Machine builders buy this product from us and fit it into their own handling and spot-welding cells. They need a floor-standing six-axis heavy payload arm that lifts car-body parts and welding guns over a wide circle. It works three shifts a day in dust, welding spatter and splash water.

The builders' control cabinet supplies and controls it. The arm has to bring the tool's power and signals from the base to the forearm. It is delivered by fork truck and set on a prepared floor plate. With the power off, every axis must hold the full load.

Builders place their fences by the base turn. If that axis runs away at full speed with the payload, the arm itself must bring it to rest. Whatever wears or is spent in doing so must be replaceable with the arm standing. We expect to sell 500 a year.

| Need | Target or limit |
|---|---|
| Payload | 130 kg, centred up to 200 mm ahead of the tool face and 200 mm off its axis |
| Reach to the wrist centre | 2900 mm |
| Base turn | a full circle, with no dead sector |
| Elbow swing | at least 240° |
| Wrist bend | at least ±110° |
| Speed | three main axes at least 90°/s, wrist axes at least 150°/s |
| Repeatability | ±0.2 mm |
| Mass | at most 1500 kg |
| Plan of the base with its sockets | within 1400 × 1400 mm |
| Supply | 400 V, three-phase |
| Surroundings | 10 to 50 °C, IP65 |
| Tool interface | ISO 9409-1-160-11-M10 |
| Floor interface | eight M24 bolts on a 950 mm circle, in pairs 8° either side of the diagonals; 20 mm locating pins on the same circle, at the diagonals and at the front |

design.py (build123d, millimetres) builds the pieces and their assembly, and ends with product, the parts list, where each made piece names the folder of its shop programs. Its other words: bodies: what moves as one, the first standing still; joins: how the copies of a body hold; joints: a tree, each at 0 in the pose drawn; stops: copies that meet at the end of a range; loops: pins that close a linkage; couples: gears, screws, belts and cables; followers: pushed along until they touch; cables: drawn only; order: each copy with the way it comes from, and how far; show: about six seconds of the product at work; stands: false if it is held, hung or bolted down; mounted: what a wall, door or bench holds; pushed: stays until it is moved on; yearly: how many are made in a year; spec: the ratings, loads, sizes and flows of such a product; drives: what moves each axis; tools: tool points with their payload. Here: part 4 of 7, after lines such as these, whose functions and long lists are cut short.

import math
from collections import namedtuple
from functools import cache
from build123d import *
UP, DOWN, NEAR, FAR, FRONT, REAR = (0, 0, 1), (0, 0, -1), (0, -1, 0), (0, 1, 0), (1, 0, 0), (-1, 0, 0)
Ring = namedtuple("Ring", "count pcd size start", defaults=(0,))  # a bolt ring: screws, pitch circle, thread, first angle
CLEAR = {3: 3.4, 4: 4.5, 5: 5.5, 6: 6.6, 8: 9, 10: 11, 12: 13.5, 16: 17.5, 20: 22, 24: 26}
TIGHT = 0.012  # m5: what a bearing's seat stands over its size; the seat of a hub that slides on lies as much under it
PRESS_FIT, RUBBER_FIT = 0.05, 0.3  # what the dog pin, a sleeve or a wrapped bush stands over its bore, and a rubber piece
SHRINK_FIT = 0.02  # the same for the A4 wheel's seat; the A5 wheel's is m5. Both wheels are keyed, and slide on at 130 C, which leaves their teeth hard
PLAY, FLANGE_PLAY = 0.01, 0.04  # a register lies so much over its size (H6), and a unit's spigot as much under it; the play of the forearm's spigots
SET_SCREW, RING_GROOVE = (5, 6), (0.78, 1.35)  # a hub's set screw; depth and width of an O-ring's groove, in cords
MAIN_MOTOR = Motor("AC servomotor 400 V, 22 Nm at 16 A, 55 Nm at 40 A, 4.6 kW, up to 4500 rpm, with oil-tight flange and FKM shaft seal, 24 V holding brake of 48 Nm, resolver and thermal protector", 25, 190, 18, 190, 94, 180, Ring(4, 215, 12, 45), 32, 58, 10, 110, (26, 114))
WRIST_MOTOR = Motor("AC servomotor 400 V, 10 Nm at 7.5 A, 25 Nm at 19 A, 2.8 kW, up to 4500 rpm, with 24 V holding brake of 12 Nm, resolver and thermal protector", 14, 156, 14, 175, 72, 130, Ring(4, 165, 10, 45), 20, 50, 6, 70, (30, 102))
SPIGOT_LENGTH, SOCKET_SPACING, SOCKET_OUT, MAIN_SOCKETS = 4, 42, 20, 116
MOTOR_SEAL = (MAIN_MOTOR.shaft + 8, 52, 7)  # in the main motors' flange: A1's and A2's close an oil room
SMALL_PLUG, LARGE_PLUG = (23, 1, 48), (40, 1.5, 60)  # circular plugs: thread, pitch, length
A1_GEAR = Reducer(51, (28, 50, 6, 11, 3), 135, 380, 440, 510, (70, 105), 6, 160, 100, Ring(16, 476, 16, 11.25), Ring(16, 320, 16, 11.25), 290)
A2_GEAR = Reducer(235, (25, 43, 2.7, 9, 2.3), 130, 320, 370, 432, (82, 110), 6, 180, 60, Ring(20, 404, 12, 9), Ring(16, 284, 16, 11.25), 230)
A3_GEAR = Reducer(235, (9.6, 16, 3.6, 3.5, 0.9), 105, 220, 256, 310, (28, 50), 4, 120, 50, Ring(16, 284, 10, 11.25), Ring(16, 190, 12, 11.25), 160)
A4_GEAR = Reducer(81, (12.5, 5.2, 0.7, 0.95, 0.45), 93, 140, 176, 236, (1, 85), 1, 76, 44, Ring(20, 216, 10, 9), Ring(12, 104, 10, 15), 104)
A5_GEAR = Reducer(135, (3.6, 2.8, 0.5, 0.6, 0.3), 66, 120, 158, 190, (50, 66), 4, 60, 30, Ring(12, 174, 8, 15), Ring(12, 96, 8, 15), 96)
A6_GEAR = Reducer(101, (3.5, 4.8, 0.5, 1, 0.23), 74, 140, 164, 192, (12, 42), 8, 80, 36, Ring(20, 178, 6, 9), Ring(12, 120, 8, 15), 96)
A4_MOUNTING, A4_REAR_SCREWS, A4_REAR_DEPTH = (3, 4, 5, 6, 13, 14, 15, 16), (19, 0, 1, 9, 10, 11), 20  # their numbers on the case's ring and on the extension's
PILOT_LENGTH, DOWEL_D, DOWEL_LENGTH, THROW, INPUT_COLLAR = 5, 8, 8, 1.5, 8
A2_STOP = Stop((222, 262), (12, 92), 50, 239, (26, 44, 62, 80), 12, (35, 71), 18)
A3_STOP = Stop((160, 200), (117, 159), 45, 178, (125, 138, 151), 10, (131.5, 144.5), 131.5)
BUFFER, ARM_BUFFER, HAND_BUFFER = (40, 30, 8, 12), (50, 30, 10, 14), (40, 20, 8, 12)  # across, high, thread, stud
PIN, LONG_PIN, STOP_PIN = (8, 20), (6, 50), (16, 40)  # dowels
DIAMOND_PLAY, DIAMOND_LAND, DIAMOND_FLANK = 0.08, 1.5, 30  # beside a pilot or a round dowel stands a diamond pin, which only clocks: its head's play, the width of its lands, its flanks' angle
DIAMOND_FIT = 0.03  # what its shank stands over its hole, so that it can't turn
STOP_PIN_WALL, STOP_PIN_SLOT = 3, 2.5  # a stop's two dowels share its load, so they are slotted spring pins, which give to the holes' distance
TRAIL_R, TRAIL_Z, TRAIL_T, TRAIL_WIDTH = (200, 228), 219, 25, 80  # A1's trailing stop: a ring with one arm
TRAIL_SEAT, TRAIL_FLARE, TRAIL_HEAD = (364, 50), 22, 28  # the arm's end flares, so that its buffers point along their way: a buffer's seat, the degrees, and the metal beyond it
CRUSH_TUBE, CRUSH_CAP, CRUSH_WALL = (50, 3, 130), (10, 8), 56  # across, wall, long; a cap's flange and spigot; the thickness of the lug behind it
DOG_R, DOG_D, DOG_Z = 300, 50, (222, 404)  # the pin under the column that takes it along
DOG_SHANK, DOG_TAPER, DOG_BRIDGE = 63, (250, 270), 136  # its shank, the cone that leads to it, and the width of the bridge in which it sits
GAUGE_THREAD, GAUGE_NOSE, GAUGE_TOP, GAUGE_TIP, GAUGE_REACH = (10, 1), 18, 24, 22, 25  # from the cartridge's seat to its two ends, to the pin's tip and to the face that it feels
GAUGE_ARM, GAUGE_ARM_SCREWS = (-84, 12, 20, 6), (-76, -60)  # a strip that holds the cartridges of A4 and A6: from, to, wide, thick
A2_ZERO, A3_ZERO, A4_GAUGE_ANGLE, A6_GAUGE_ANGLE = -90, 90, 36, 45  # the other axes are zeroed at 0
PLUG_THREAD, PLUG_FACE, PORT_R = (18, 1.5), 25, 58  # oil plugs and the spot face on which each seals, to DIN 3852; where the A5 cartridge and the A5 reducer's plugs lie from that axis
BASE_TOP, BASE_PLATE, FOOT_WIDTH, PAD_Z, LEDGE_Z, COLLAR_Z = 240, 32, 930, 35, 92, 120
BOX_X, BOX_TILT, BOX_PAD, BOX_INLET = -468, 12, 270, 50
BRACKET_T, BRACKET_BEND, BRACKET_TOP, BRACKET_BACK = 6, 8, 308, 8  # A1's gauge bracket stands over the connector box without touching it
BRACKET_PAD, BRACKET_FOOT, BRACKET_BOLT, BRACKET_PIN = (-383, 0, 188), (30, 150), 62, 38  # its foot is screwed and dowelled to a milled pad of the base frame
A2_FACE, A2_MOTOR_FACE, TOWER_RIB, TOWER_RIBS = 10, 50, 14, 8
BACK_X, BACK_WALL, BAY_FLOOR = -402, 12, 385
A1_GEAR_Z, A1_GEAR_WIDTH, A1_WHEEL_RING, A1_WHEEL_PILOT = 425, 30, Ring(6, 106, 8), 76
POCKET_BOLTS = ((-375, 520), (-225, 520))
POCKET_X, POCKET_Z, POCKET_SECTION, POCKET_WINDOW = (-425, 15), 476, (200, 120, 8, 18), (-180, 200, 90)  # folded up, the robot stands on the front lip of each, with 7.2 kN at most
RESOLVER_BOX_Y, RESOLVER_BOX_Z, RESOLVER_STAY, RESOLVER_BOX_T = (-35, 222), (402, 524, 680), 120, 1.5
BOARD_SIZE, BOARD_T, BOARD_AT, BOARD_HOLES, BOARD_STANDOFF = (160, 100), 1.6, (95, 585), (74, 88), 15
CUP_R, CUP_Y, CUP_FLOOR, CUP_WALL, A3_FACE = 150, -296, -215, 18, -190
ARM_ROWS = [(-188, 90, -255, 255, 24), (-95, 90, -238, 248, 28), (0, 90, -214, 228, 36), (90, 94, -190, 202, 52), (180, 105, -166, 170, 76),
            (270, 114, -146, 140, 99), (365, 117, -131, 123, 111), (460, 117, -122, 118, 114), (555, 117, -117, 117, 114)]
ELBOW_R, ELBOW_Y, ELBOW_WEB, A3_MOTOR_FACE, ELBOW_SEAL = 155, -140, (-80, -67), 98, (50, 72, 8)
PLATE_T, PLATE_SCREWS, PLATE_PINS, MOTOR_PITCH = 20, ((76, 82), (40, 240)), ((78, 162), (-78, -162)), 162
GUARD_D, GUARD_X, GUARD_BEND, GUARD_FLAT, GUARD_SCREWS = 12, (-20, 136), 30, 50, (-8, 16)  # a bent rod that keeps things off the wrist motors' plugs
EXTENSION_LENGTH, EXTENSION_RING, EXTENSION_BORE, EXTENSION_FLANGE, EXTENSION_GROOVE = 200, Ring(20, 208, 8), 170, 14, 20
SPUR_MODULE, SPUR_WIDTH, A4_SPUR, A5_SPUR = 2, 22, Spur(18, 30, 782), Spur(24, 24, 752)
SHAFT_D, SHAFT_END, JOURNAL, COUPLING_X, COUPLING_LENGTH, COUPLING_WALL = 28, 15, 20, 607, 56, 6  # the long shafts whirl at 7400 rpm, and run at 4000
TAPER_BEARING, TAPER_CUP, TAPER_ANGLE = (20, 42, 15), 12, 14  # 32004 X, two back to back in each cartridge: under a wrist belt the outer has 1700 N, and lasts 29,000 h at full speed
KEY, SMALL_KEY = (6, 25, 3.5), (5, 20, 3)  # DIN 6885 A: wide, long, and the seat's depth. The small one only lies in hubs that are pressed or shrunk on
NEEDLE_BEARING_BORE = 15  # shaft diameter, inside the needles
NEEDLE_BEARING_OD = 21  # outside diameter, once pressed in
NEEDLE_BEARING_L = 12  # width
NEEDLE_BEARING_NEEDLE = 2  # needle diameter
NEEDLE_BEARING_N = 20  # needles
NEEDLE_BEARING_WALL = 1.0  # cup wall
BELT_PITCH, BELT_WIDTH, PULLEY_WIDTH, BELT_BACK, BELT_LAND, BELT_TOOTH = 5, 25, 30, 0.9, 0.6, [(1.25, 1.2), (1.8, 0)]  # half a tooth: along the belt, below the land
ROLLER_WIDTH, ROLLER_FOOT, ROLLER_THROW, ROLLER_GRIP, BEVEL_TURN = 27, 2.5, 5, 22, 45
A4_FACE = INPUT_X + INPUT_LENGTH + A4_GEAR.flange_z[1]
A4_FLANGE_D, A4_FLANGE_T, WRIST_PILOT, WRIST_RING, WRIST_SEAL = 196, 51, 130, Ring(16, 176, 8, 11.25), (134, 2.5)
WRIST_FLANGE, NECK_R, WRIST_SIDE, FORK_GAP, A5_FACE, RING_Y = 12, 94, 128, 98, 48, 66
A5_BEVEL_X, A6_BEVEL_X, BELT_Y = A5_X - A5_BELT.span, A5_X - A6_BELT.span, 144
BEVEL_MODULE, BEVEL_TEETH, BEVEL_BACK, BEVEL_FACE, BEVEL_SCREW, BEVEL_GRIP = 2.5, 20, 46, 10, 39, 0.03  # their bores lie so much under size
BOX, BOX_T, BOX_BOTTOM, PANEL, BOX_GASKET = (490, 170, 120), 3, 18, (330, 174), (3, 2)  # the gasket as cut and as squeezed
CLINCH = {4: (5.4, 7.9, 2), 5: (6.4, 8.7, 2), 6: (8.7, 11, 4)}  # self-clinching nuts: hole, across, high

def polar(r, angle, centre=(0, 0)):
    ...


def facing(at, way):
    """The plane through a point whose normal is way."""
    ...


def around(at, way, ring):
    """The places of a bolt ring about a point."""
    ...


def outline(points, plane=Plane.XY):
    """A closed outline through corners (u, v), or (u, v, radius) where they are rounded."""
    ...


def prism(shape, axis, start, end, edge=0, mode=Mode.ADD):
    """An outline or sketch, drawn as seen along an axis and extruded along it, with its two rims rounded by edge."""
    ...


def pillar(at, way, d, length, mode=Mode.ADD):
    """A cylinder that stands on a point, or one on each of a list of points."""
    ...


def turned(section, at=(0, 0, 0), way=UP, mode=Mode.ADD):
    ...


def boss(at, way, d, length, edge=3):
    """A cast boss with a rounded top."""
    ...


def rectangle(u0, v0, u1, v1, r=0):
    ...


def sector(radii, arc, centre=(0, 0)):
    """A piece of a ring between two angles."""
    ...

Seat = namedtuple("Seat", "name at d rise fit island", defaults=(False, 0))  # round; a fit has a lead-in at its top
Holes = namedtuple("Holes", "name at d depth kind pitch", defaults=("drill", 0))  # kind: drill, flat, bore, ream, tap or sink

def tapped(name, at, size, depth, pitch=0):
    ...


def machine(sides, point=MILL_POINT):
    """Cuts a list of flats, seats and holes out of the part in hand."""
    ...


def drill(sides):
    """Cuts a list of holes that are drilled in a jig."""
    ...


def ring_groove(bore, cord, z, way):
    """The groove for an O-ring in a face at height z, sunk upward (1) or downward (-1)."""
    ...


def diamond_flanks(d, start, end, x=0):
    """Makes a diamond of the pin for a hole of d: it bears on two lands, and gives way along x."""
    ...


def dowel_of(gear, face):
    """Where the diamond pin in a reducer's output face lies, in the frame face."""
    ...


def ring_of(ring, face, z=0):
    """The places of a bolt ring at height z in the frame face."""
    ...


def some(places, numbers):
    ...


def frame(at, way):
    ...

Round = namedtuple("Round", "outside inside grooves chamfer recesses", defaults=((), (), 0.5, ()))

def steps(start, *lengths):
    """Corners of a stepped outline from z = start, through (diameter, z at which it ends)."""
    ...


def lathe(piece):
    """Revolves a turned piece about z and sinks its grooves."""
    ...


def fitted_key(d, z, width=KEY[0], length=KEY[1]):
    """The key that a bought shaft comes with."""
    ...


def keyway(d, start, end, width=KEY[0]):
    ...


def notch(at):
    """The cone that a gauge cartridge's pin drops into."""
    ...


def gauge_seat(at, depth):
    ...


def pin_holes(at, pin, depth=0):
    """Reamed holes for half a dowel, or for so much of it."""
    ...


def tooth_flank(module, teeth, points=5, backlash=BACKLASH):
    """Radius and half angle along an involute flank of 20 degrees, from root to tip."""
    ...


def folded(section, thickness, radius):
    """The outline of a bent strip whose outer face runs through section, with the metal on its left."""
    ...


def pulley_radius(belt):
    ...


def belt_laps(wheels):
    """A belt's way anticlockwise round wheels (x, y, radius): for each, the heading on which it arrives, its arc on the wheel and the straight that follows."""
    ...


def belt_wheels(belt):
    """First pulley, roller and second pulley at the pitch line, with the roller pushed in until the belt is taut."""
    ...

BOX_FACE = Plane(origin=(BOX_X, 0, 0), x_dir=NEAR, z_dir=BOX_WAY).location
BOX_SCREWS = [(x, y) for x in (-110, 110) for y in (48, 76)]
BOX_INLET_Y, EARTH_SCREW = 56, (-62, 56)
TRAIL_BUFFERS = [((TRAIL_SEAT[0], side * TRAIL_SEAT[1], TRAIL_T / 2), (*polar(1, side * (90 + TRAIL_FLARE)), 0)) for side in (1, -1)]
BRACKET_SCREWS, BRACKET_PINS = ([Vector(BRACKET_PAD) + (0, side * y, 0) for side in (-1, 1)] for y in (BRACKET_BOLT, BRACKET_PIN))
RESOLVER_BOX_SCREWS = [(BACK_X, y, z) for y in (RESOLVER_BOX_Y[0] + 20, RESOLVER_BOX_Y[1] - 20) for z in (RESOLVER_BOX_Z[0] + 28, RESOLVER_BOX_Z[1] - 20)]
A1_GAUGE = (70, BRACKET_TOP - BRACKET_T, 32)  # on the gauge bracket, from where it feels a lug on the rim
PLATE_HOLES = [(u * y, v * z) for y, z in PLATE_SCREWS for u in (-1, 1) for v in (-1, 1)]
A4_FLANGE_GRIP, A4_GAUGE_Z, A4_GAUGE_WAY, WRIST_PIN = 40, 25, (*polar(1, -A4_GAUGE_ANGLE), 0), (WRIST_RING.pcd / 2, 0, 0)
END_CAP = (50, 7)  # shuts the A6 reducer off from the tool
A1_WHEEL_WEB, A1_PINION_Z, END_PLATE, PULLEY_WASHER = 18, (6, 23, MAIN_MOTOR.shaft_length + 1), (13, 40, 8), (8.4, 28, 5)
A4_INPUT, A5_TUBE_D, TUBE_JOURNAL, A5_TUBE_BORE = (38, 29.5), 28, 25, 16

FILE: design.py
# ---------------------------------------------------------------- Stops, boxes, panels and fork pockets
# On A2 and A3 the bar, its dowels and the link arm's lugs bear the drive's peak torque, and a buffer takes the arm from the 250 mm/s of jogging.
# After a faster blow the buffer and the bar's fixings are renewed, and the link arm is tested for cracks.
def stop_ends(stop):
    """Place and way of the buffer on each end of a stop."""
    return [((*polar(sum(stop.radii) / 2, a), stop.thickness - BUFFER[0] / 2), (*polar(1, a + turn), 0)) for a, turn in zip(stop.arc, (-90, 90))]


def stop_points(stop, angles, z):
    return [(*polar(stop.screw_r, a), z) for a in angles]


def stop_jig(stop):
    screws = stop_points(stop, stop.screws, stop.thickness)
    return [(UP, [Holes("screws", screws, CLEAR[stop.size], stop.thickness + 1), Holes("screw heads", screws, 2.24 * stop.size, 0, "sink"), *notch((*polar(sum(stop.radii) / 2, stop.notch), stop.thickness))]),
            (DOWN, [pin_holes(stop_points(stop, stop.dowels, 0), STOP_PIN)]), *[(way, [tapped("buffer", [at], BUFFER[2], BUFFER[3] + 2)]) for at, way in stop_ends(stop)]]


def stop_bar(stop):
    with BuildPart() as bar:
        prism(sector(stop.radii, stop.arc), "z", 0, stop.thickness)
        drill(stop_jig(stop))
    return bar.part


def make_a2_stop():
    return stop_bar(A2_STOP)


def make_a3_stop():
    return stop_bar(A3_STOP)


# A1 turns through more than a circle, so its stop trails: the dog pin pushes the ring's arm aside, until a buffer meets a crush tube on the base frame.
# The tube stands the drive's peak torque (26 kN). At full speed with the payload (5.4 kJ) it folds up by 70 at about 80 kN, with 15 to spare, and is renewed.
CRUSH_BORE, CRUSH_SEAT = CRUSH_TUBE[0] - 2 * CRUSH_TUBE[1], (45, CRUSH_CAP[1] + 1)
CRUSH_BODY = Round(steps(0, (CRUSH_TUBE[0], CRUSH_TUBE[2])), steps(0, CRUSH_SEAT, (CRUSH_BORE, CRUSH_TUBE[2] - CRUSH_SEAT[1]), (CRUSH_SEAT[0], CRUSH_TUBE[2])),
                   [(CRUSH_TUBE[0] - 3, 22, 4)], 0.4)  # the groove starts the first fold, at 80 kN
CRUSH_END = Round(steps(0, (CRUSH_TUBE[0], CRUSH_CAP[0]), (CRUSH_SEAT[0] + PRESS_FIT, sum(CRUSH_CAP))), steps(0, (10, sum(CRUSH_CAP))))
TRAIL_JIG = [(way, [tapped("buffer", [at], ARM_BUFFER[2], ARM_BUFFER[3] + 4)]) for at, way in TRAIL_BUFFERS]
DOG_PIN = Round(steps(DOG_Z[0], (DOG_D, DOG_TAPER[0])) + steps(DOG_TAPER[1], (DOG_SHANK + PRESS_FIT, DOG_Z[1])), (), (), 1.5)


def trailing_outline():
    with BuildSketch() as sketch:
        Circle(TRAIL_R[1])
        neck = TRAIL_SEAT[0] - (TRAIL_SEAT[1] - TRAIL_WIDTH / 2) / math.tan(math.radians(TRAIL_FLARE))
        flank = [(0, TRAIL_WIDTH / 2), (neck, TRAIL_WIDTH / 2), polar(TRAIL_HEAD, TRAIL_FLARE, TRAIL_SEAT)]
        add(outline([(x, -y) for x, y in flank] + flank[::-1]))
        fillet([v for v in sketch.vertices() if 0 < v.X < TRAIL_R[1]], 30)
        Circle(TRAIL_R[0] + 0.3, mode=Mode.SUBTRACT)
    return sketch.sketch


def make_trailing_stop():
    with BuildPart() as ring:
        prism(trailing_outline(), "z", 0, TRAIL_T)
        drill(TRAIL_JIG)
    return ring.part


def make_crush_tube():
    with BuildPart() as tube:
        lathe(CRUSH_BODY)
    return tube.part


def make_crush_cap():
    with BuildPart() as cap:
        lathe(CRUSH_END)
    return cap.part


def make_dog_pin():
    with BuildPart() as pin:
        lathe(DOG_PIN)
    return pin.part


WRIST_MOTOR_Z, PLATE_HALF = (-MOTOR_PITCH, 0, MOTOR_PITCH), ARM_ROWS[0][3]
PLATE_OUTLINE = rectangle(-ARM_ROWS[0][1], -PLATE_HALF, ARM_ROWS[0][1], PLATE_HALF, ARM_ROWS[0][4])
PLATE_SIDES = [(UP, [*[Seat("motor spigot", (0, y, -0.5), WRIST_MOTOR.spigot + PLAY, PLATE_T + 0.5, True) for y in sorted(WRIST_MOTOR_Z, key=abs)],
                     Holes("screw heads", [(x, y, PLATE_T) for x, y in PLATE_HOLES], 14.5, 9, "flat")])]
GUARD_HOLES = [(way, [(x, way[1] * PLATE_HALF, PLATE_T / 2) for x in GUARD_SCREWS]) for way in (NEAR, FAR)]
PLATE_JIG = [(UP, [Holes("screws", [(x, y, PLATE_T - 9) for x, y in PLATE_HOLES], CLEAR[8], PLATE_T - 8),
                   tapped("motor screws", [at for y in WRIST_MOTOR_Z for at in ring_of(WRIST_MOTOR.ring, Pos(0, y, PLATE_T))], 10, PLATE_T + 3)]),
             (DOWN, [pin_holes([(y, -z, 0) for y, z in PLATE_PINS], PIN)]), *[(way, [tapped("guard screws", at, 6, 14)]) for way, at in GUARD_HOLES]]
GUARD_TAB, GUARD_NECK = (0.4 * GUARD_D, 1.96 * GUARD_D), 1.2 * GUARD_D  # its ends are hammered flat: thick, wide; the way back to round


def make_motor_plate():
    with BuildPart() as plate:
        prism(PLATE_OUTLINE, "z", 0, PLATE_T)
        machine(PLATE_SIDES)
        drill(PLATE_JIG)
    return plate.part


def make_plug_guard():
    (start, side), half, z = GUARD_X, PLATE_HALF + GUARD_D / 2, PLATE_T / 2
    neck = start + GUARD_FLAT + GUARD_NECK
    with BuildPart() as guard:
        with BuildLine(Plane.XY.offset(z)):
            FilletPolyline((neck, -half), (side, -half), (side, half), (neck, half), radius=GUARD_BEND)
        with BuildSketch(facing((neck, -half, z), FRONT)):
            Circle(GUARD_D / 2)
        sweep()
        for way, holes in GUARD_HOLES:
            middle = way[1] * (PLATE_HALF + GUARD_TAB[0] / 2)
            tab = rectangle(middle - GUARD_TAB[0] / 2, z - GUARD_TAB[1] / 2, middle + GUARD_TAB[0] / 2, z + GUARD_TAB[1] / 2)
            prism(tab, "x", start, start + GUARD_FLAT)
            with BuildSketch(facing((neck, way[1] * half, z), FRONT), mode=Mode.PRIVATE) as rod:
                Circle(GUARD_D / 2)
            loft([outline(tab, Plane.YZ.offset(start + GUARD_FLAT)), rod.sketch])
            pillar(holes, way, CLEAR[6], GUARD_TAB[0], Mode.SUBTRACT)
    return guard.part


# The connector box is a channel with two ends and a frame, all welded tight. A foam gasket lies between the frame and the three plates.
BOX_TOP, FRAME_Z, BOX_END_X = BOX_BOTTOM + BOX[1], BOX[2] - BOX_GASKET[1] - BOX_T, BOX[0] / 2 - BOX_T
BOX_SECTION = [(BOX_BOTTOM, FRAME_Z), (BOX_BOTTOM, 0), (BOX_TOP, 0), (BOX_TOP, FRAME_Z)]
FRAME_ROWS = (BOX_BOTTOM + 14, BOX_TOP - 14)
FRAME_OUTLINE = rectangle(-BOX[0] / 2, BOX_BOTTOM, BOX[0] / 2, BOX_TOP, 2)
FRAME_WINDOWS = [rectangle(*corners, 4) for corners in ((-143, 33, 143, 173), (-231, 42, -174, 164), (174, 42, 231, 164))]
END_PLATE_X = (PANEL[0] + BOX[0] + 2) / 4
PANEL_SCREWS = [(x, y) for x in (15 - PANEL[0] / 2, PANEL[0] / 2 - 15) for y in FRAME_ROWS]
END_SCREWS = [[(side * END_PLATE_X, y) for y in FRAME_ROWS] for side in (-1, 1)]
Socket = namedtuple("Socket", "at housing cutout holes")  # bulkhead housings: size 24 B for the motors, 16 B for the tool
HEAVY_SOCKETS = [Socket((-50, 103), (43, 140, 29), (35, 108), (32, 130)), Socket((-209, 103), (43, 113, 29), (35, 82), (32, 103))]
ROUND_SOCKETS = ((12, 140), (60, 140), (88, 65), (END_PLATE_X, 70), (END_PLATE_X, 128))
FRAME_SCREWS = PANEL_SCREWS + END_SCREWS[0] + END_SCREWS[1]
FRAME_JIG = [(UP, [Holes("panel nuts", [(x, y, BOX_T) for x, y in FRAME_SCREWS], CLINCH[5][0], BOX_T + 2)])]


def make_connector_box():
    with BuildPart() as box:
        prism(folded(BOX_SECTION, BOX_T, BOX_T), "x", -BOX_END_X, BOX_END_X)
        pillar([(x, y, 0) for x, y in BOX_SCREWS], UP, CLEAR[8], BOX_T, Mode.SUBTRACT)
        pillar((*EARTH_SCREW, 0), UP, CLEAR[6], BOX_T, Mode.SUBTRACT)
        pillar((0, BOX_INLET_Y, 0), UP, BOX_INLET, BOX_T, Mode.SUBTRACT)
    return box.part


def closing_plate(section, thickness):
    """A plate that shuts the end of a strip bent along section."""
    prism([section[0], *[(*corner, 2 * thickness) for corner in section[1:-1]], section[-1]], "z", 0, thickness)


def make_box_end():
    with BuildPart() as end:
        closing_plate(BOX_SECTION, BOX_T)
    return end.part


def box_mouth(thickness):
    prism(FRAME_OUTLINE, "z", 0, thickness)
    for window in FRAME_WINDOWS:
        prism(window, "z", 0, thickness, mode=Mode.SUBTRACT)


def make_box_frame():
    with BuildPart() as mouth:
        box_mouth(BOX_T)
        drill(FRAME_JIG)
    return mouth.part


def make_box_gasket():
    with BuildPart() as gasket:
        box_mouth(BOX_GASKET[0])
        pillar([(x, y, 0) for x, y in FRAME_SCREWS], UP, CLEAR[5], BOX_GASKET[0], Mode.SUBTRACT)
    return gasket.part


def heavy_screws(socket, at=None):
    x, y = at or socket.at
    return [(x + u * socket.holes[0] / 2, y + v * socket.holes[1] / 2) for u in (-1, 1) for v in (-1, 1)]


def earth_point(socket):
    return socket.at[0] + 27, socket.at[1]


def panel_jig(heavy):
    return [(UP, [Holes("socket nuts", [(x, y, BOX_T) for socket in heavy for x, y in heavy_screws(socket)], CLINCH[4][0], BOX_T + 2),
                  Holes("earth nut", [(*earth_point(socket), BOX_T) for socket in heavy], CLINCH[6][0], BOX_T + 2)])] if heavy else []


def panel(corners, screws, heavy, round_sockets):
    with BuildPart() as plate:
        with BuildSketch():
            add(outline(rectangle(*corners, 4)))
            with Locations(*screws):
                Circle(CLEAR[5] / 2, mode=Mode.SUBTRACT)
            for socket in heavy:
                with Locations(socket.at):
                    RectangleRounded(*socket.cutout, 2, mode=Mode.SUBTRACT)
            for at in round_sockets:
                with Locations(at):
                    Circle(10.2, mode=Mode.SUBTRACT)
        extrude(amount=BOX_T)
        drill(panel_jig(heavy))
    return plate.part


def make_connector_panel():
    return panel((-PANEL[0] / 2, BOX_TOP - PANEL[1], PANEL[0] / 2, BOX_TOP), PANEL_SCREWS, HEAVY_SOCKETS[:1], ROUND_SOCKETS[:3])


def make_supply_plate():
    return panel((-BOX[0] / 2, BOX_BOTTOM, -PANEL[0] / 2 - 1, BOX_TOP), END_SCREWS[0], HEAVY_SOCKETS[1:], [])


def make_signal_plate():
    return panel((PANEL[0] / 2 + 1, BOX_BOTTOM, BOX[0] / 2, BOX_TOP), END_SCREWS[1], [], ROUND_SOCKETS[3:])


def on_box(at):
    """A point of the base, as the connector box has it."""
    return (BOX_FACE.inverse() * Pos(at)).position


FOOT_TOP, BOX_UP = Vector(0, 0, BRACKET_T), on_box((BOX_X, 0, 1))
BRACKET_JIG = [(BOX_UP, [Holes("screws", [on_box(at + FOOT_TOP) for at in BRACKET_SCREWS], CLEAR[8], BRACKET_T + 1), pin_holes([on_box(at + FOOT_TOP) for at in BRACKET_PINS], PIN, BRACKET_T + 1)]),
               (NEAR, [gauge_seat(A1_GAUGE, BRACKET_T + 2)])]


def make_gauge_bracket():
    toe = on_box(FOOT_TOP + BRACKET_PAD + (BRACKET_FOOT[0] / 2, 0, 0))
    heel = toe.Y - (BRACKET_BACK - toe.Z) * math.tan(math.radians(BOX_TILT))
    with BuildPart() as bracket:
        prism(folded([(toe.Y, toe.Z), (heel, BRACKET_BACK), (BRACKET_TOP, BRACKET_BACK), (BRACKET_TOP, 56)], BRACKET_T, BRACKET_BEND), "x", -130, 130)
        prism([(-130, BOX_TOP - 10), (130, BOX_TOP - 10), (130, BOX_TOP + 28), (92, BRACKET_TOP - 18), (92, BRACKET_TOP), (-92, BRACKET_TOP), (-92, BRACKET_TOP - 18), (-130, BOX_TOP + 28)], "z", -70, 70, mode=Mode.INTERSECT)
        with Locations(BOX_FACE.inverse() * Pos(BRACKET_PAD) * Pos(-BRACKET_FOOT[0] - 5, 0, -1)):  # only a tongue passes through the skirt
            with GridLocations(0, BRACKET_FOOT[1] + 80, 1, 2):
                Box(2 * BRACKET_FOOT[0], 80, BRACKET_T + 2, align=(Align.MIN, Align.CENTER, Align.MIN), mode=Mode.SUBTRACT)
        drill(BRACKET_JIG)
    return bracket.part


# The resolver box is a bent strip with two sides welded on. Its standoffs let its rim sink so far into a foam gasket on the column.
RESOLVER_GASKET = (6, 4, 14)  # as cut, as squeezed, wide
RESOLVER_BACK, RESOLVER_RIM = BACK_X - RESOLVER_STAY - RESOLVER_BOX_T, BACK_X - RESOLVER_GASKET[1]
RESOLVER_SECTION = [(RESOLVER_RIM, RESOLVER_BOX_Z[2]), (BACK_X - 44, RESOLVER_BOX_Z[2]), (RESOLVER_BACK, RESOLVER_BOX_Z[1]), (RESOLVER_BACK, RESOLVER_BOX_Z[0]), (RESOLVER_RIM, RESOLVER_BOX_Z[0])]
GASKET_OUTLINE, GASKET_WINDOW = (rectangle(RESOLVER_BOX_Y[0] - out, RESOLVER_BOX_Z[0] - out, RESOLVER_BOX_Y[1] + out, RESOLVER_BOX_Z[2] + out, 4) for out in (RESOLVER_GASKET[2] / 2 - 1, -RESOLVER_GASKET[2] / 2 - 1))
GROMMET_AT, GROMMET_HOLE = (-462, RESOLVER_BOX_Y[1], 455), 78
SWITCH_ENTRY, SWITCH_HOLE = (RESOLVER_BACK, 20, 467), 14  # where the pressure switch's cable comes in


def make_resolver_box():
    (near, far), t = RESOLVER_BOX_Y, RESOLVER_BOX_T
    with BuildPart() as box:
        prism(folded(RESOLVER_SECTION, t, t), "y", near + t, far - t)
        pillar([(RESOLVER_BACK, y, z) for _, y, z in RESOLVER_BOX_SCREWS], FRONT, CLEAR[5], t, Mode.SUBTRACT)
        pillar(SWITCH_ENTRY, FRONT, SWITCH_HOLE, t, Mode.SUBTRACT)
    return box.part


def make_resolver_side():
    with BuildPart() as side:
        closing_plate(RESOLVER_SECTION, RESOLVER_BOX_T)
    return side.part


def make_conduit_side():
    with BuildPart() as side:
        closing_plate(RESOLVER_SECTION, RESOLVER_BOX_T)
        pillar((GROMMET_AT[0], GROMMET_AT[2], 0), UP, GROMMET_HOLE, RESOLVER_BOX_T, Mode.SUBTRACT)
    return side.part


def make_resolver_gasket():
    with BuildPart() as gasket:
        prism(GASKET_OUTLINE, "z", 0, RESOLVER_GASKET[0])
        prism(GASKET_WINDOW, "z", 0, RESOLVER_GASKET[0], mode=Mode.SUBTRACT)
    return gasket.part


def make_resolver_board():
    with BuildPart() as board:
        with BuildSketch():
            Rectangle(*BOARD_SIZE)
            with GridLocations(*BOARD_HOLES, 3, 2):
                Circle(4.3 / 2, mode=Mode.SUBTRACT)
        extrude(amount=BOARD_T)
    return board.part


POCKET_LENGTH, POCKET_MID = POCKET_X[1] - POCKET_X[0], sum(POCKET_X) / 2
POCKET_JIG = [(FAR, [Holes("bolts", [(side * (x - POCKET_MID), POCKET_SECTION[0] / 2, z - POCKET_Z) for x, z in POCKET_BOLTS for side in (-1, 1)], CLEAR[20], POCKET_SECTION[2] + 1)])]


def pocket_channel():
    """Half a fork pocket, with its back on z = 0."""
    width, height, t, radius = POCKET_SECTION
    prism(folded([(-width / 2, height / 2), (-width / 2, 0), (width / 2, 0), (width / 2, height / 2)], t, radius), "x", -POCKET_LENGTH / 2, POCKET_LENGTH / 2)


def make_pocket_floor():
    with BuildPart() as floor:
        pocket_channel()
        drill(POCKET_JIG)
    return floor.part


def make_pocket_roof():
    x, length, width = POCKET_WINDOW
    with BuildPart() as roof:
        pocket_channel()
        prism(rectangle(x - POCKET_MID - length / 2, -width / 2, x - POCKET_MID + length / 2, width / 2, 8), "z", 0, POCKET_SECTION[2], mode=Mode.SUBTRACT)
    return roof.part


# ---------------------------------------------------------------- Bought units
def ring_part(bore, outside, start, end):
    with BuildPart() as ring:
        turned(rectangle(bore / 2, start, outside / 2, end))
    return ring.part


def washer(bore, outside, thickness):
    return ring_part(bore, outside, 0, thickness)


# O-rings on the flanges that hold the oil in: bore, cord, height of the face, and the way the groove is sunk
MOTOR_RING, THROUGH_GEARS = (MAIN_MOTOR.spigot + 2, 2, 0, -1), (A4_GEAR, A5_GEAR)  # these two are screwed on through their carriers


def flange_seal(gear):
    return *{A5_GEAR: (146, 3), A6_GEAR: (165, 2)}.get(gear, (gear.body + 6, 3)), gear.flange_z[1], -1


def pilot_seal(gear):
    return gear.core - 12 if gear in THROUGH_GEARS else gear.pilot + 2, 2, 0, 1


def motor_inside(motor):
    """Radius of the room in a motor, and the depth at which its winding ends."""
    return motor.notch - 12, motor.winding[1]


def motor_sockets(motor):
    """The frames of a motor's power and resolver socket: straight on the large motors, angled on the small ones."""
    if motor is MAIN_MOTOR:
        return [frame((motor.square / 2 + 12, y, -MAIN_SOCKETS), FRONT) for y in (-SOCKET_SPACING / 2, SOCKET_SPACING / 2)]
    return [frame((motor.square / 2 + SOCKET_OUT, y, 48 - motor.length), UP) for y in (-SOCKET_SPACING / 2, SOCKET_SPACING / 2)]


def motor_plugs(motor):
    return LARGE_PLUG if motor is MAIN_MOTOR else SMALL_PLUG, SMALL_PLUG


def motor_profile(motor, inset):
    half, diagonal = motor.square / 2 - inset, (motor.notch - inset) * math.sqrt(2)
    quarter = [(half, 0.44 * half, 3), (diagonal - 0.56 * half, 0.56 * half, 3), (0.56 * half, diagonal - 0.56 * half, 3), (0.44 * half, half, 3)]
    return [(c * u - s * v, s * u + c * v, r) for c, s in ((1, 0), (0, 1), (-1, 0), (0, -1)) for u, v, r in quarter]


@cache
def motor_case(motor):
    half, (room, winding) = motor.square / 2, motor_inside(motor)
    with BuildPart() as case:
        prism(rectangle(-half, -half, half, half, 0.26 * half), "z", -motor.flange, 0)
        pillar((0, 0, 0), UP, motor.spigot - PLAY, SPIGOT_LENGTH)
        prism(motor_profile(motor, 3), "z", 52 - motor.length, -motor.flange)
        prism(motor_profile(motor, 0), "z", -motor.flange - 22, -motor.flange)
        prism(motor_profile(motor, 8 * (motor is MAIN_MOTOR)), "z", -motor.length, 52 - motor.length)
        boss((0, 0, -motor.length), DOWN, 0.26 * motor.square, 12, 5)
        for at, (d, _, _) in zip(motor_sockets(motor), motor_plugs(motor)):
            if motor is WRIST_MOTOR:
                boss((half - 4, at.position.Y, at.position.Z - 22), FRONT, 26, SOCKET_OUT + 18, 8)
            pillar(at.position, -at.z_axis.direction, d + 2, 20 + d // 2 * (motor is MAIN_MOTOR))
            pillar(at.position, at.z_axis.direction, d, 12)
        pillar(ring_of(motor.ring, Pos()), DOWN, CLEAR[motor.ring.size], motor.flange, Mode.SUBTRACT)
        if motor is MAIN_MOTOR:
            ring_groove(*MOTOR_RING)
            pillar((0, 0, SPIGOT_LENGTH), DOWN, *MOTOR_SEAL[1:], Mode.SUBTRACT)
        shaft, race = motor.shaft / 2 + 5, motor.shaft + 10
        turned([(0, 5), (shaft, 5), (shaft, -6), (race, -6), (race, -22), (room, -22), (room, -winding - 6), (race, -winding - 6), (race, -winding - 22), (room, -winding - 22),
                (room, 8 - motor.length), (0, 8 - motor.length)], mode=Mode.SUBTRACT)
    return case.part


@cache
def motor_rotor(motor):
    front, winding = motor.winding
    with BuildPart() as rotor:
        lathe(Round(steps(10 - motor.length, (motor.shaft + 8, -winding - 5.95), (motor.shaft + 16, 4 - winding), (motor.bore - 2, -front - 4), (motor.shaft + 16, -22.05),
                          (motor.shaft + 8, A1_PINION_Z[0]), (motor.shaft - TIGHT, motor.shaft_length))))
        if motor is MAIN_MOTOR:
            fitted_key(motor.shaft, 38, motor.key, 32)
            pillar((0, 0, motor.shaft_length), DOWN, 12, 28, Mode.SUBTRACT)
        else:
            fitted_key(motor.shaft, 37)
    return rotor.part


def motor_stator(motor):
    room, winding = motor_inside(motor)
    return ring_part(motor.bore, 2 * room, -winding, -motor.winding[0])


def motor_brake(motor):
    room, winding = motor_inside(motor)
    return ring_part(motor.shaft + 9, 1.7 * room, 24 - motor.length, -winding - 22)


def motor_resolver(motor):
    return ring_part(motor.shaft + 9, motor.shaft + 40, 8 - motor.length, 22 - motor.length)


def motor_bearings(motor):
    """Where a motor's two bearings stand, and the bearing."""
    return [Pos(0, 0, z) for z in (-22, -motor_inside(motor)[1] - 22)], ring_part(motor.shaft + 8.1, 2 * motor.shaft + 20, 0, 16)


@cache
def circular_plug(d, _, length):
    with BuildPart() as plug:
        lathe(Round([(d + 6, 0), (d + 6, 18), (d + 2, 18), (d + 2, length - 12), (20, length)], steps(0, (d, 14))))
    return plug.part


def reducer_levels(gear):
    """Where the discs begin and end, and where the carrier ends."""
    span = gear.length - gear.case_z
    return gear.case_z + round(0.27 * span), gear.case_z + round(0.6 * span), gear.length - 12


def carrier_pins(gear):
    return ring_of(gear.output_ring._replace(pcd=gear.pin_circle), Pos()), 1.6 * gear.output_ring.size


def output_depth(gear):
    return 2 * gear.output_ring.size + 2


A4_GAUGE_ARM = Plane(origin=(*polar(A4_FLANGE_D / 2 + GAUGE_REACH - GAUGE_ARM[3], -A4_GAUGE_ANGLE), A4_GAUGE_Z - A4_FLANGE_T), x_dir=DOWN, z_dir=A4_GAUGE_WAY).location


def case_ring(gear):
    """The frames of the holes through a reducer's flange."""
    places = [Pos(at) for at in ring_of(gear.case_ring, Pos(), gear.flange_z[0])]
    return some(places, A4_MOUNTING) if gear is A4_GEAR else places


def reducer_case(gear):
    (low, high, _), race = reducer_levels(gear), (gear.core + gear.body) / 2
    outside = [(gear.body - PLAY, gear.flange_z[0]), (gear.flange, gear.flange_z[1]), (gear.body - PLAY, gear.length)]
    outside = [(d, z) for (d, z), before in zip(outside, (gear.case_z, *gear.flange_z)) if z > before]
    with BuildPart() as case:
        lathe(Round(steps(gear.case_z, *outside), steps(gear.case_z, (race, low), (gear.core + 4, high), (race, gear.length)), [(gear.flange - 3, 27, 2)] * (gear is A4_GEAR)))
        pillar([at.position for at in case_ring(gear)], UP, CLEAR[gear.case_ring.size], gear.flange_z[1] - gear.flange_z[0], Mode.SUBTRACT)
        if gear is A2_GEAR:  # a back plate, with ports for the oil
            pillar((0, 0, reducer_levels(gear)[2] + 1), UP, race, 3)
            pillar(around((0, 0, reducer_levels(gear)[2] + 1), UP, Ring(4, 300, 0)), UP, 30, 3, Mode.SUBTRACT)
        if gear is A4_GEAR:  # the heads of its own screws, the threads for the input housing, and a flat for the gauge arm
            size = gear.case_ring.size
            for k, at in enumerate(ring_of(gear.case_ring, Pos(), gear.flange_z[0])):
                if k not in A4_MOUNTING:
                    add(frame(at, DOWN) * screw("ISO4762", size, 2 * size))
            pillar(some(ring_of(EXTENSION_RING, Pos(), gear.flange_z[1]), A4_REAR_SCREWS), DOWN, EXTENSION_RING.size, A4_REAR_DEPTH, Mode.SUBTRACT)
            with Locations(A4_GAUGE_ARM):
                Box(2 * (4 - GAUGE_ARM[0]), 60, 10, align=(Align.CENTER, Align.CENTER, Align.MIN), mode=Mode.SUBTRACT)
            pillar([(A4_GAUGE_ARM * Pos(x, 0, 0)).position for x in GAUGE_ARM_SCREWS], -Vector(A4_GAUGE_WAY), 6, 13, Mode.SUBTRACT)
        ring_groove(*flange_seal(gear))
    return case.part


def reducer_output(gear):
    (low, high, end), (pins, pin_d), ring = reducer_levels(gear), carrier_pins(gear), gear.output_ring
    with BuildPart() as output:
        lathe(Round(steps(-PILOT_LENGTH, (gear.pilot - PLAY, 0), (gear.core, low)), steps(-PILOT_LENGTH, (gear.shaft + 0.2, low))))
        pillar([at + Vector(0, 0, low) for at in pins], UP, pin_d, high - low)
        turned(rectangle(gear.shaft / 2 + 0.1, high, gear.core / 2, end))
        pillar(dowel_of(gear, Pos()), DOWN, DOWEL_D - DIAMOND_PLAY, DOWEL_LENGTH)
        diamond_flanks(DOWEL_D, -DOWEL_LENGTH, 0, ring.pcd / 2)
        pillar(ring_of(ring, Pos()), UP, *((CLEAR[ring.size], end) if gear in THROUGH_GEARS else (ring.size, output_depth(gear))), Mode.SUBTRACT)
        ring_groove(*pilot_seal(gear))
    return output.part


def reducer_discs(gear):
    """The two cycloidal discs, thrown to opposite sides; drawn without lobes, ring pins and cranks"""
    (low, high, _), (pins, pin_d) = reducer_levels(gear), carrier_pins(gear)
    thickness = (high - low) / 2 - 0.6
    with BuildPart() as disc:
        turned(rectangle((gear.shaft + INPUT_COLLAR) / 2 + THROW + 0.1, 0, gear.core / 2 + 1.9 - THROW, thickness))
        pillar(pins, UP, pin_d + 2 * THROW + 0.2, thickness, Mode.SUBTRACT)
    return [Pos(THROW, 0, low + 0.2), Pos(-THROW, 0, high - 0.2 - thickness)], disc.part


def reducer_bearings(gear):
    low, high, _ = reducer_levels(gear)
    width = low - gear.case_z - 7
    return [Pos(0, 0, low - width), Pos(0, 0, high)], ring_part(gear.core + 0.1, (gear.core + gear.body) / 2, 0, width)


def reducer_seal(gear):
    return ring_part(gear.core - RUBBER_FIT, (gear.core + gear.body) / 2 + RUBBER_FIT, gear.case_z, gear.case_z + 6)

def reducer_input(gear):
    """Each reducer is ordered with the input that its motor, wheel or pulley needs."""
    with BuildPart() as shaft:
        if gear is A1_GEAR:
            top = A1_GEAR_Z - BASE_TOP
            lathe(Round(steps(0, (gear.shaft, top - 22), (130, top), (A1_WHEEL_PILOT - 0.03, top + 5)), steps(0, (60, top + 5))))
            pillar(ring_of(A1_WHEEL_RING, Pos(), top), DOWN, 8, 22, Mode.SUBTRACT)
        elif gear is A2_GEAR:
            mouth = A2_FACE - A2_MOTOR_FACE + A1_PINION_Z[0]
            lathe(Round(steps(mouth, (gear.shaft, reducer_levels(gear)[2])), steps(mouth, (MAIN_MOTOR.shaft + 0.03, mouth + 54))))
            keyway(MAIN_MOTOR.shaft, mouth, mouth + 54, MAIN_MOTOR.key)
        elif gear is A3_GEAR:
            mouth = A3_MOTOR_FACE - A3_FACE - A1_PINION_Z[0]
            lathe(Round(steps(0, (gear.shaft, mouth)), steps(mouth - 54, (MAIN_MOTOR.shaft + 0.03, mouth))))
            keyway(MAIN_MOTOR.shaft, mouth - 54, mouth, MAIN_MOTOR.key)
        elif gear is A4_GEAR:
            end = A4_FACE - A4_SPUR.x
            lathe(Round(steps(0, (gear.shaft, end - SPUR_WIDTH), (A4_INPUT[0] + SHRINK_FIT, end + 1)), steps(0, (A4_INPUT[1], end + 1))))
            fitted_key(A4_INPUT[0], end - SPUR_WIDTH / 2, *SMALL_KEY[:2])
        elif gear is A5_GEAR:
            lathe(Round(steps(0, (gear.shaft, BELT_Y - A5_FACE - PULLEY_WIDTH / 2), (JOURNAL - TIGHT, BELT_Y - A5_FACE + PULLEY_WIDTH / 2))))
            fitted_key(JOURNAL, BELT_Y - A5_FACE)
        else:
            lathe(Round(steps(0, (gear.shaft, gear.length)), steps(40, (JOURNAL + 0.03, gear.length))))
            keyway(JOURNAL, 40, gear.length)
        low, high, _ = reducer_levels(gear)
        turned(rectangle(gear.shaft / 2 - 1, low + 0.1, (gear.shaft + INPUT_COLLAR) / 2, high - 0.1))
    return shaft.part


@cache
def bevel_gear(size, key=None):
    """A mitre gear about z, with the tip of its pitch cone at the origin and a tooth on +x. It is pressed on cold, over a key or with a set screw."""
    cone, slant = BEVEL_MODULE * BEVEL_TEETH / math.sqrt(2), math.sqrt(0.5)
    flank = tooth_flank(BEVEL_MODULE, BEVEL_TEETH / slant, 4)
    toe, root, bore = 1 - BEVEL_FACE / cone, flank[0][0], size - BEVEL_GRIP
    flank = [(root - 1, flank[0][1]), *flank]
    heel = [Vector(u * slant, v, (2 * cone - u) * slant) for u, v in [polar(r, -a) for r, a in flank] + [polar(r, a) for r, a in flank[::-1]]]
    foot = (root * slant, (2 * cone - root) * slant)
    with BuildPart() as gear:
        turned([(bore / 2, foot[1] * toe), (foot[0] * toe, foot[1] * toe), foot, (20, foot[1] + 4), (20, BEVEL_BACK), (bore / 2, BEVEL_BACK)])
        tooth = Solid.make_loft([Wire.make_polygon([p * k for p in heel]) for k in (toe + 0.01, 0.99)], ruled=True)
        with PolarLocations(0, BEVEL_TEETH):
            add(tooth)
        if key:
            keyway(size, 0, BEVEL_BACK, key[0])
        else:
            pillar((0, 0, BEVEL_SCREW), FAR, SET_SCREW[0], 21, Mode.SUBTRACT)
    return gear.part


def belt_point(belt, s, inward):
    """The point s along a belt's pitch line from where it meets the first pulley, and so far inside that line."""
    s, wheels = s % belt.length, belt_wheels(belt)
    for (x, y, r), (heading, arc, straight) in zip(wheels, belt_laps(wheels)):
        if s <= arc + straight + 0.001:
            heading = math.degrees(heading + min(s, arc) / r)
            return polar(max(0, s - arc), heading, polar(r - inward, heading - 90, (x, y)))
        s -= arc + straight


@cache
def timing_belt(belt):
    laps, tooth = belt_laps(belt_wheels(belt)), [(-u, h) for u, h in BELT_TOOTH[::-1]] + BELT_TOOTH
    first = pulley_radius(belt) * (math.radians(belt.turn + 90) - laps[0][0]) + BELT_PITCH / 2
    with BuildPart() as part:
        with BuildSketch():
            with BuildLine():
                s = 0
                for k, (_, arc, straight) in enumerate(laps, 1):
                    lap = ThreePointArc(*[belt_point(belt, s + share * arc, -BELT_BACK) for share in (0, 0.5, 1)])
                    s += arc + straight
                    Line(lap @ 1, belt_point(belt, s * (k < len(laps)), -BELT_BACK))
            make_face()
            Polygon(*[belt_point(belt, first + k * BELT_PITCH + u, BELT_LAND + h) for k in range(belt.length // BELT_PITCH) for u, h in tooth], align=None, mode=Mode.SUBTRACT)
        extrude(amount=BELT_WIDTH / 2, both=True)
    return part.part


@cache
def timing_pulley(belt, flanged, set_screw=True):
    """Each belt has one pulley with flanges, and one without, over which it is slid on."""
    r, groove = pulley_radius(belt), [(-u - 0.1, h and h + 0.05) for u, h in BELT_TOOTH[::-1]] + [(u + 0.1, h and h + 0.05) for u, h in BELT_TOOTH]
    with BuildPart() as pulley:
        prism([polar(r - BELT_LAND - 0.02 - h, math.degrees(((k + 0.5) * BELT_PITCH + u) / r)) for k in range(belt.teeth) for u, h in groove], "z", -PULLEY_WIDTH / 2, PULLEY_WIDTH / 2)
        if flanged:
            pillar([(0, 0, -PULLEY_WIDTH / 2), (0, 0, PULLEY_WIDTH / 2 - 1.5)], UP, round(2 * r) + 3, 1.5)
        pillar((0, 0, -PULLEY_WIDTH), UP, JOURNAL, 2 * PULLEY_WIDTH, Mode.SUBTRACT)
        keyway(JOURNAL, -PULLEY_WIDTH, PULLEY_WIDTH)
        if set_screw:
            pillar((0, 0, 0), FAR, SET_SCREW[0], r, Mode.SUBTRACT)
    return pulley.part


@cache
def belt_tensioner(d):
    """Drawn in one piece with the roller that turns on it"""
    top = ROLLER_FOOT + ROLLER_WIDTH
    with BuildPart() as roller:
        pillar((0, 0, 0), UP, 18, ROLLER_FOOT)
        turned([(0, ROLLER_FOOT), (d / 2, ROLLER_FOOT, 0.5), (d / 2, top, 0.5), (0, top)], (-ROLLER_THROW, 0, 0))
        turned([(0, 0), (CLEAR[6] / 2, 0), (CLEAR[6] / 2, ROLLER_GRIP), (5.25, ROLLER_GRIP), (5.25, top), (0, top)], mode=Mode.SUBTRACT)
        prism([polar(2.9, 60 * k, (-2 * ROLLER_THROW, 0)) for k in range(6)], "z", top - 6, top, mode=Mode.SUBTRACT)  # for the key that sets it
    return roller.part


@cache
def make_needle_bearing_cup():
    with BuildPart() as cup:
        Cylinder(NEEDLE_BEARING_OD / 2, NEEDLE_BEARING_L)
        fillet(cup.edges().filter_by(GeomType.CIRCLE), 0.8 * NEEDLE_BEARING_WALL)  # drawn and rolled over
        Cylinder(NEEDLE_BEARING_OD / 2 - NEEDLE_BEARING_WALL, NEEDLE_BEARING_L - 2 * NEEDLE_BEARING_WALL, mode=Mode.SUBTRACT)
        Cylinder(NEEDLE_BEARING_BORE / 2 + 0.2 * NEEDLE_BEARING_NEEDLE, NEEDLE_BEARING_L, mode=Mode.SUBTRACT)  # the lips keep the cage in
    return Pos(0, 0, NEEDLE_BEARING_L / 2) * cup.part


def make_needle_bearing_needles():
    middle, room = (NEEDLE_BEARING_BORE + NEEDLE_BEARING_NEEDLE) / 2, NEEDLE_BEARING_L - 2 * NEEDLE_BEARING_WALL
    with BuildPart() as needles:
        Cylinder(middle + 0.25 * NEEDLE_BEARING_NEEDLE, room - 0.2)  # the cage
        Cylinder(middle - 0.2 * NEEDLE_BEARING_NEEDLE, room, mode=Mode.SUBTRACT)
        with PolarLocations(middle, NEEDLE_BEARING_N):
            Cylinder(NEEDLE_BEARING_NEEDLE / 2 - 0.01, room - 0.4 * NEEDLE_BEARING_NEEDLE - 0.6)
    return Pos(0, 0, NEEDLE_BEARING_L / 2) * needles.part


@cache
def bearing(bore, outside, width):
    """The inner ring of a ball bearing with its raceway, and the outer ring with the balls and shields."""
    floor, race, lip = (bore / 2 + share * (outside - bore) / 2 for share in (0.22, 0.32, 0.68))
    with BuildPart() as inner:
        turned(rectangle(bore / 2, 0, race, width))
        turned(rectangle(floor, width / 3, race, 2 * width / 3), mode=Mode.SUBTRACT)
    with BuildPart() as outer:
        turned([(race + 0.05, 0.3), (lip, 0.3), (lip, 0), (outside / 2, 0), (outside / 2, width), (lip, width), (lip, width - 0.3), (race + 0.05, width - 0.3)])
        turned(rectangle(floor + 0.02, width / 3 + 0.03, lip, 2 * width / 3 - 0.03))
    return inner.part, outer.part


@cache
def taper_bearing():
    """The cone of a taper roller bearing with its rollers and cage, its back on z = 0, and the cup."""
    bore, outside, width = TAPER_BEARING
    raceway = lambda z: 0.39 * outside + (width - z) * math.tan(math.radians(TAPER_ANGLE))
    front = width - TAPER_CUP
    with BuildPart() as cone:
        turned([(bore / 2, 0), (0.36 * outside, 0), (0.36 * outside, front - 1), (raceway(front) - 0.02, front), (raceway(width - 2) - 0.02, width - 2), (0.6 * bore, width - 1), (0.6 * bore, width), (bore / 2, width)])
    with BuildPart() as cup:
        turned([(raceway(front), front), (outside / 2, front), (outside / 2, width), (raceway(width), width)])
    return cone.part, cup.part


# DIN 471 and DIN 472 by their size: thickness, height of the lugs, width opposite the gap, plier holes, groove, gap between the lugs, width of a lug
SHAFT_CLIPS = {15: (1, 3.6, 2.2, 1.7, 14.3, 3.3, 3.4), 20: (1.2, 4, 2.6, 2, 19, 3.6, 4), 25: (1.2, 4.4, 3, 2, 23.9, 4, 4)}
BORE_CLIPS = {42: (1.75, 5.9, 4.1, 2.5, 44.5, 7.1), 52: (2, 6.7, 4.7, 2.5, 55, 7.5), 62: (2, 7.3, 5.5, 2.5, 65, 8.1)}


@cache
def shaft_circlip(size):
    thickness, lug, back, hole, groove, gap, wide = SHAFT_CLIPS[size]
    inner, across = groove / 2, gap / 2 + wide / 2
    with BuildPart() as ring:
        with BuildSketch() as flat:
            with Locations((0, 0.2 * back)):
                Circle(inner + 0.8 * back)
            with Locations((-across, -0.6 * inner), (across, -0.6 * inner)):
                Rectangle(wide, inner + lug, align=(Align.CENTER, Align.MAX))
            Circle(inner + lug, mode=Mode.INTERSECT)
            Circle(inner, mode=Mode.SUBTRACT)
            Rectangle(gap, inner + 2 * lug, align=(Align.CENTER, Align.MAX), mode=Mode.SUBTRACT)
            fillet(flat.vertices(), 0.15 * back)
            down = math.sqrt((inner + lug - hole) ** 2 - across**2)
            with Locations((-across, -down), (across, -down)):
                Circle(hole / 2, mode=Mode.SUBTRACT)
        extrude(amount=thickness)
    return ring.part


@cache
def bore_circlip(size):
    thickness, lug, back, hole, groove, gap = BORE_CLIPS[size]
    outer = groove / 2
    reach, across = outer - lug + hole, gap / 2 + hole
    turn = math.asin(across / reach)
    with BuildPart() as ring:
        with BuildSketch() as flat:
            Circle(outer + back)
            with Locations((0, -0.2 * back)):
                Circle(outer - 0.8 * back, mode=Mode.SUBTRACT)
            with Locations(Rot(0, 0, math.degrees(turn))):
                with Locations((-gap / 4, -outer)):
                    Rectangle(2 * hole + gap / 2, 2 * lug)
            mirror(about=Plane.YZ)
            Circle(outer, mode=Mode.INTERSECT)
            Rectangle(gap, 2 * outer, align=(Align.CENTER, Align.MAX), mode=Mode.SUBTRACT)
            fillet(flat.vertices(), 0.2 * back)
            with Locations(*[(side * across, -reach * math.cos(turn)) for side in (-1, 1)]):
                Circle(hole / 2, mode=Mode.SUBTRACT)
        extrude(amount=thickness)
    return ring.part


@cache
def parallel_key(width, length, _):
    with BuildPart() as key:
        with BuildSketch():
            SlotOverall(length, width)
        extrude(amount=width)
        chamfer(key.faces().sort_by(Axis.Z)[0].edges() + key.faces().sort_by(Axis.Z)[-1].edges(), 0.3)
    return key.part


@cache
def dowel_pin(d, length):
    with BuildPart() as pin:
        lathe(Round(steps(0, (d, length)), (), (), d / 10))
    return pin.part


@cache
def diamond_pin(d, length, shank):
    with BuildPart() as pin:
        lathe(Round(steps(0, (d + DIAMOND_FIT, shank), (d - DIAMOND_PLAY, length)), (), (), d / 10))
        diamond_flanks(d, shank, length)
    return pin.part


@cache
def spring_pin(d, length):
    """As it sits in its holes, with the slot on +x."""
    with BuildPart() as pin:
        lathe(Round(steps(0, (d + TIGHT, length)), steps(0, (d - 2 * STOP_PIN_WALL, length)), (), 1))
        prism(rectangle(0, -STOP_PIN_SLOT / 2, d, STOP_PIN_SLOT / 2), "z", 0, length, mode=Mode.SUBTRACT)
    return pin.part


def e_clip(groove, outside, thickness):
    with BuildPart() as clip:
        turned(rectangle(groove / 2, 0, outside / 2, thickness))
        prism(rectangle(0, -0.42 * groove, outside, 0.42 * groove), "z", 0, thickness, mode=Mode.SUBTRACT)
    return clip.part


@cache
def shaft_seal(shaft, outside, width):
    """A rotary shaft seal with its air side on z = 0."""
    r, room = (shaft - RUBBER_FIT) / 2, (outside - shaft) / 2 + RUBBER_FIT
    ring = [(0.93, 0), (1, 0.1), (1, 0.9), (0.93, 1), (0.76, 1), (0.72, 0.95), (0.72, 0.28)]
    lip = [(0.3, 0.28), (0.25, 0.42), (0.3, 0.56), (0.3, 0.76), (0.36, 0.8), (0.36, 0.88), (0.3, 0.95), (0.23, 0.95), (0, 0.72), (0.205, 0.28), (0.22, 0)]
    with BuildPart() as seal:
        with BuildSketch(Plane.XZ):
            with BuildLine():
                Polyline(*[(r + a * room, b * width) for a, b in ring], *[(r + a * width, b * width) for a, b in lip], close=True)
            make_face()
            with Locations((r + 0.34 * width, 0.66 * width)):
                Circle(0.07 * width)  # the garter spring
        revolve(axis=Axis.Z)
    return seal.part


def make_end_cap():
    d, width = END_CAP
    with BuildPart() as cap:
        lathe(Round(steps(0, (d + RUBBER_FIT, width)), steps(0, (d - 5, width - 2))))
    return cap.part


def o_ring(bore, cord):
    with BuildPart() as ring:
        Torus((bore + cord) / 2, cord / 2)
    return ring.part


def face_ring(bore, cord, z, way):
    """An O-ring as it lies in its groove."""
    return Pos(0, 0, z + way * RING_GROOVE[0] * cord / 2) * o_ring(bore, cord)


def wrapped_bush(bore, outside, length):
    return ring_part(bore + 0.03, outside + PRESS_FIT, 0, length)


def hexagon(flats, start, end, mode=Mode.ADD):
    prism([polar(flats / math.sqrt(3), 60 * k) for k in range(6)], "z", start, end, mode=mode)


SOCKET_HEAD = {4: (7, 3), 5: (8.5, 4), 6: (10, 5), 8: (13, 6), 10: (16, 8), 12: (18, 10), 16: (24, 14)}  # across, key
BUTTON_HEAD = {5: (9.5, 2.75, 3), 6: (10.5, 3.3, 4)}  # across, high, key
CAPTIVE_WASHER = (15, 1.6)


@cache
def screw(standard, d, length):
    shank = [(0, -length), (d / 2 - 0.6, -length), (d / 2, 0.6 - length)]
    with BuildPart() as part:
        if standard in ("ISO4762", "ISO10644"):
            (across, key), washer = SOCKET_HEAD[d], CAPTIVE_WASHER[1] * (standard == "ISO10644")
            turned([*shank, (d / 2, 0), (across / 2, 0), (across / 2, washer + d), (0, washer + d)])
            hexagon(key, washer + 0.45 * d, washer + d, Mode.SUBTRACT)
            if washer:
                pillar((0, 0, 0), UP, *CAPTIVE_WASHER)
        elif standard == "ISO7380":
            across, high, key = BUTTON_HEAD[d]
            turned([*shank, (d / 2, 0), (across / 2, 0), (across / 2, 0.25 * high), (0.36 * across, 0.75 * high), (0.24 * across, high), (0, high)])
            hexagon(key, 0.35 * high, high, Mode.SUBTRACT)
        elif standard == "ISO10642":
            turned([*shank, (d / 2, -0.62 * d), (1.12 * d, 0), (0, 0)])
            hexagon(0.6 * d, -0.4 * d, 0, Mode.SUBTRACT)
        elif standard == "ISO4017":
            turned([*shank, (d / 2, 0), (0, 0)])
            hexagon(1.5 * d, 0, 0.625 * d)
        else:
            turned([*shank, (d / 2, 0), (0, 0)])
            if standard == "ISO4026":
                hexagon(d / 2, -0.6 * d, 0, Mode.SUBTRACT)
    return part.part


@cache
def hexagon_nut(d, flats, high, insert=0):
    """A nut; insert is the height of the collar that holds a locking ring."""
    with BuildPart() as nut:
        hexagon(flats, 0, high)
        turned([(d / 2, 0), (flats / 2, 0), (0.585 * flats, 0.1 * d), (0.585 * flats, high - 0.1 * d), (flats / 2, high), (d / 2, high)], mode=Mode.INTERSECT)
        if insert:
            turned([(d / 2, high), (0.47 * flats, high), (0.4 * flats, high + insert), (d / 2, high + insert)])
    return nut.part


@cache
def clinch_nut(d):
    hole, across, high = CLINCH[d]
    with BuildPart() as nut:
        turned([(d / 2, -0.9), (hole / 2, -0.9), (hole / 2, 0), (across / 2, 0), (across / 2, high), (d / 2, high)])
    return nut.part


EARTH_BARREL, LOCK_WASHER_T = (18.4, 0, 2.8), 0.7


def make_lock_washer():
    with BuildPart() as washer:
        with BuildSketch():
            Circle(11 / 2)
            Circle(6.4 / 2, mode=Mode.SUBTRACT)
            with PolarLocations(11 / 2, 8):
                Rectangle(2.4, 1.5, mode=Mode.SUBTRACT)
        extrude(amount=LOCK_WASHER_T)
    return washer.part


def make_earth_terminal():
    with BuildPart() as terminal:
        pillar((0, 0, 0), UP, 12, 1)
        prism(rectangle(0, -2.4, 12.8, 2.4), "z", 0, 1)
        pillar(EARTH_BARREL, REAR, 5.6, 6.2)
        pillar(EARTH_BARREL, REAR, 3.6, 6.2, Mode.SUBTRACT)
        pillar((0, 0, 0), UP, 6.4, 1, Mode.SUBTRACT)
    return terminal.part


@cache
def standoff(d, length):
    with BuildPart() as part:
        hexagon(d + 3, 0, length)
        pillar((0, 0, 0), DOWN, d, 2 * d)
        pillar((0, 0, length), DOWN, d, 2.4 * d, Mode.SUBTRACT)
    return part.part


@cache
def screw_plug(d, length, collar, high, key):
    with BuildPart() as plug:
        lathe(Round(steps(-length, (d, 0), (collar, high))))
        hexagon(key, high - key, high, Mode.SUBTRACT)
    return plug.part


OIL_PLUG, GAUGE_PLUG, HOSE_END, DRAIN_HOSE = (PLUG_THREAD[0], 12, 23, 4, 8), (GAUGE_THREAD[0], 8, 14, 3, 5), 30, 16
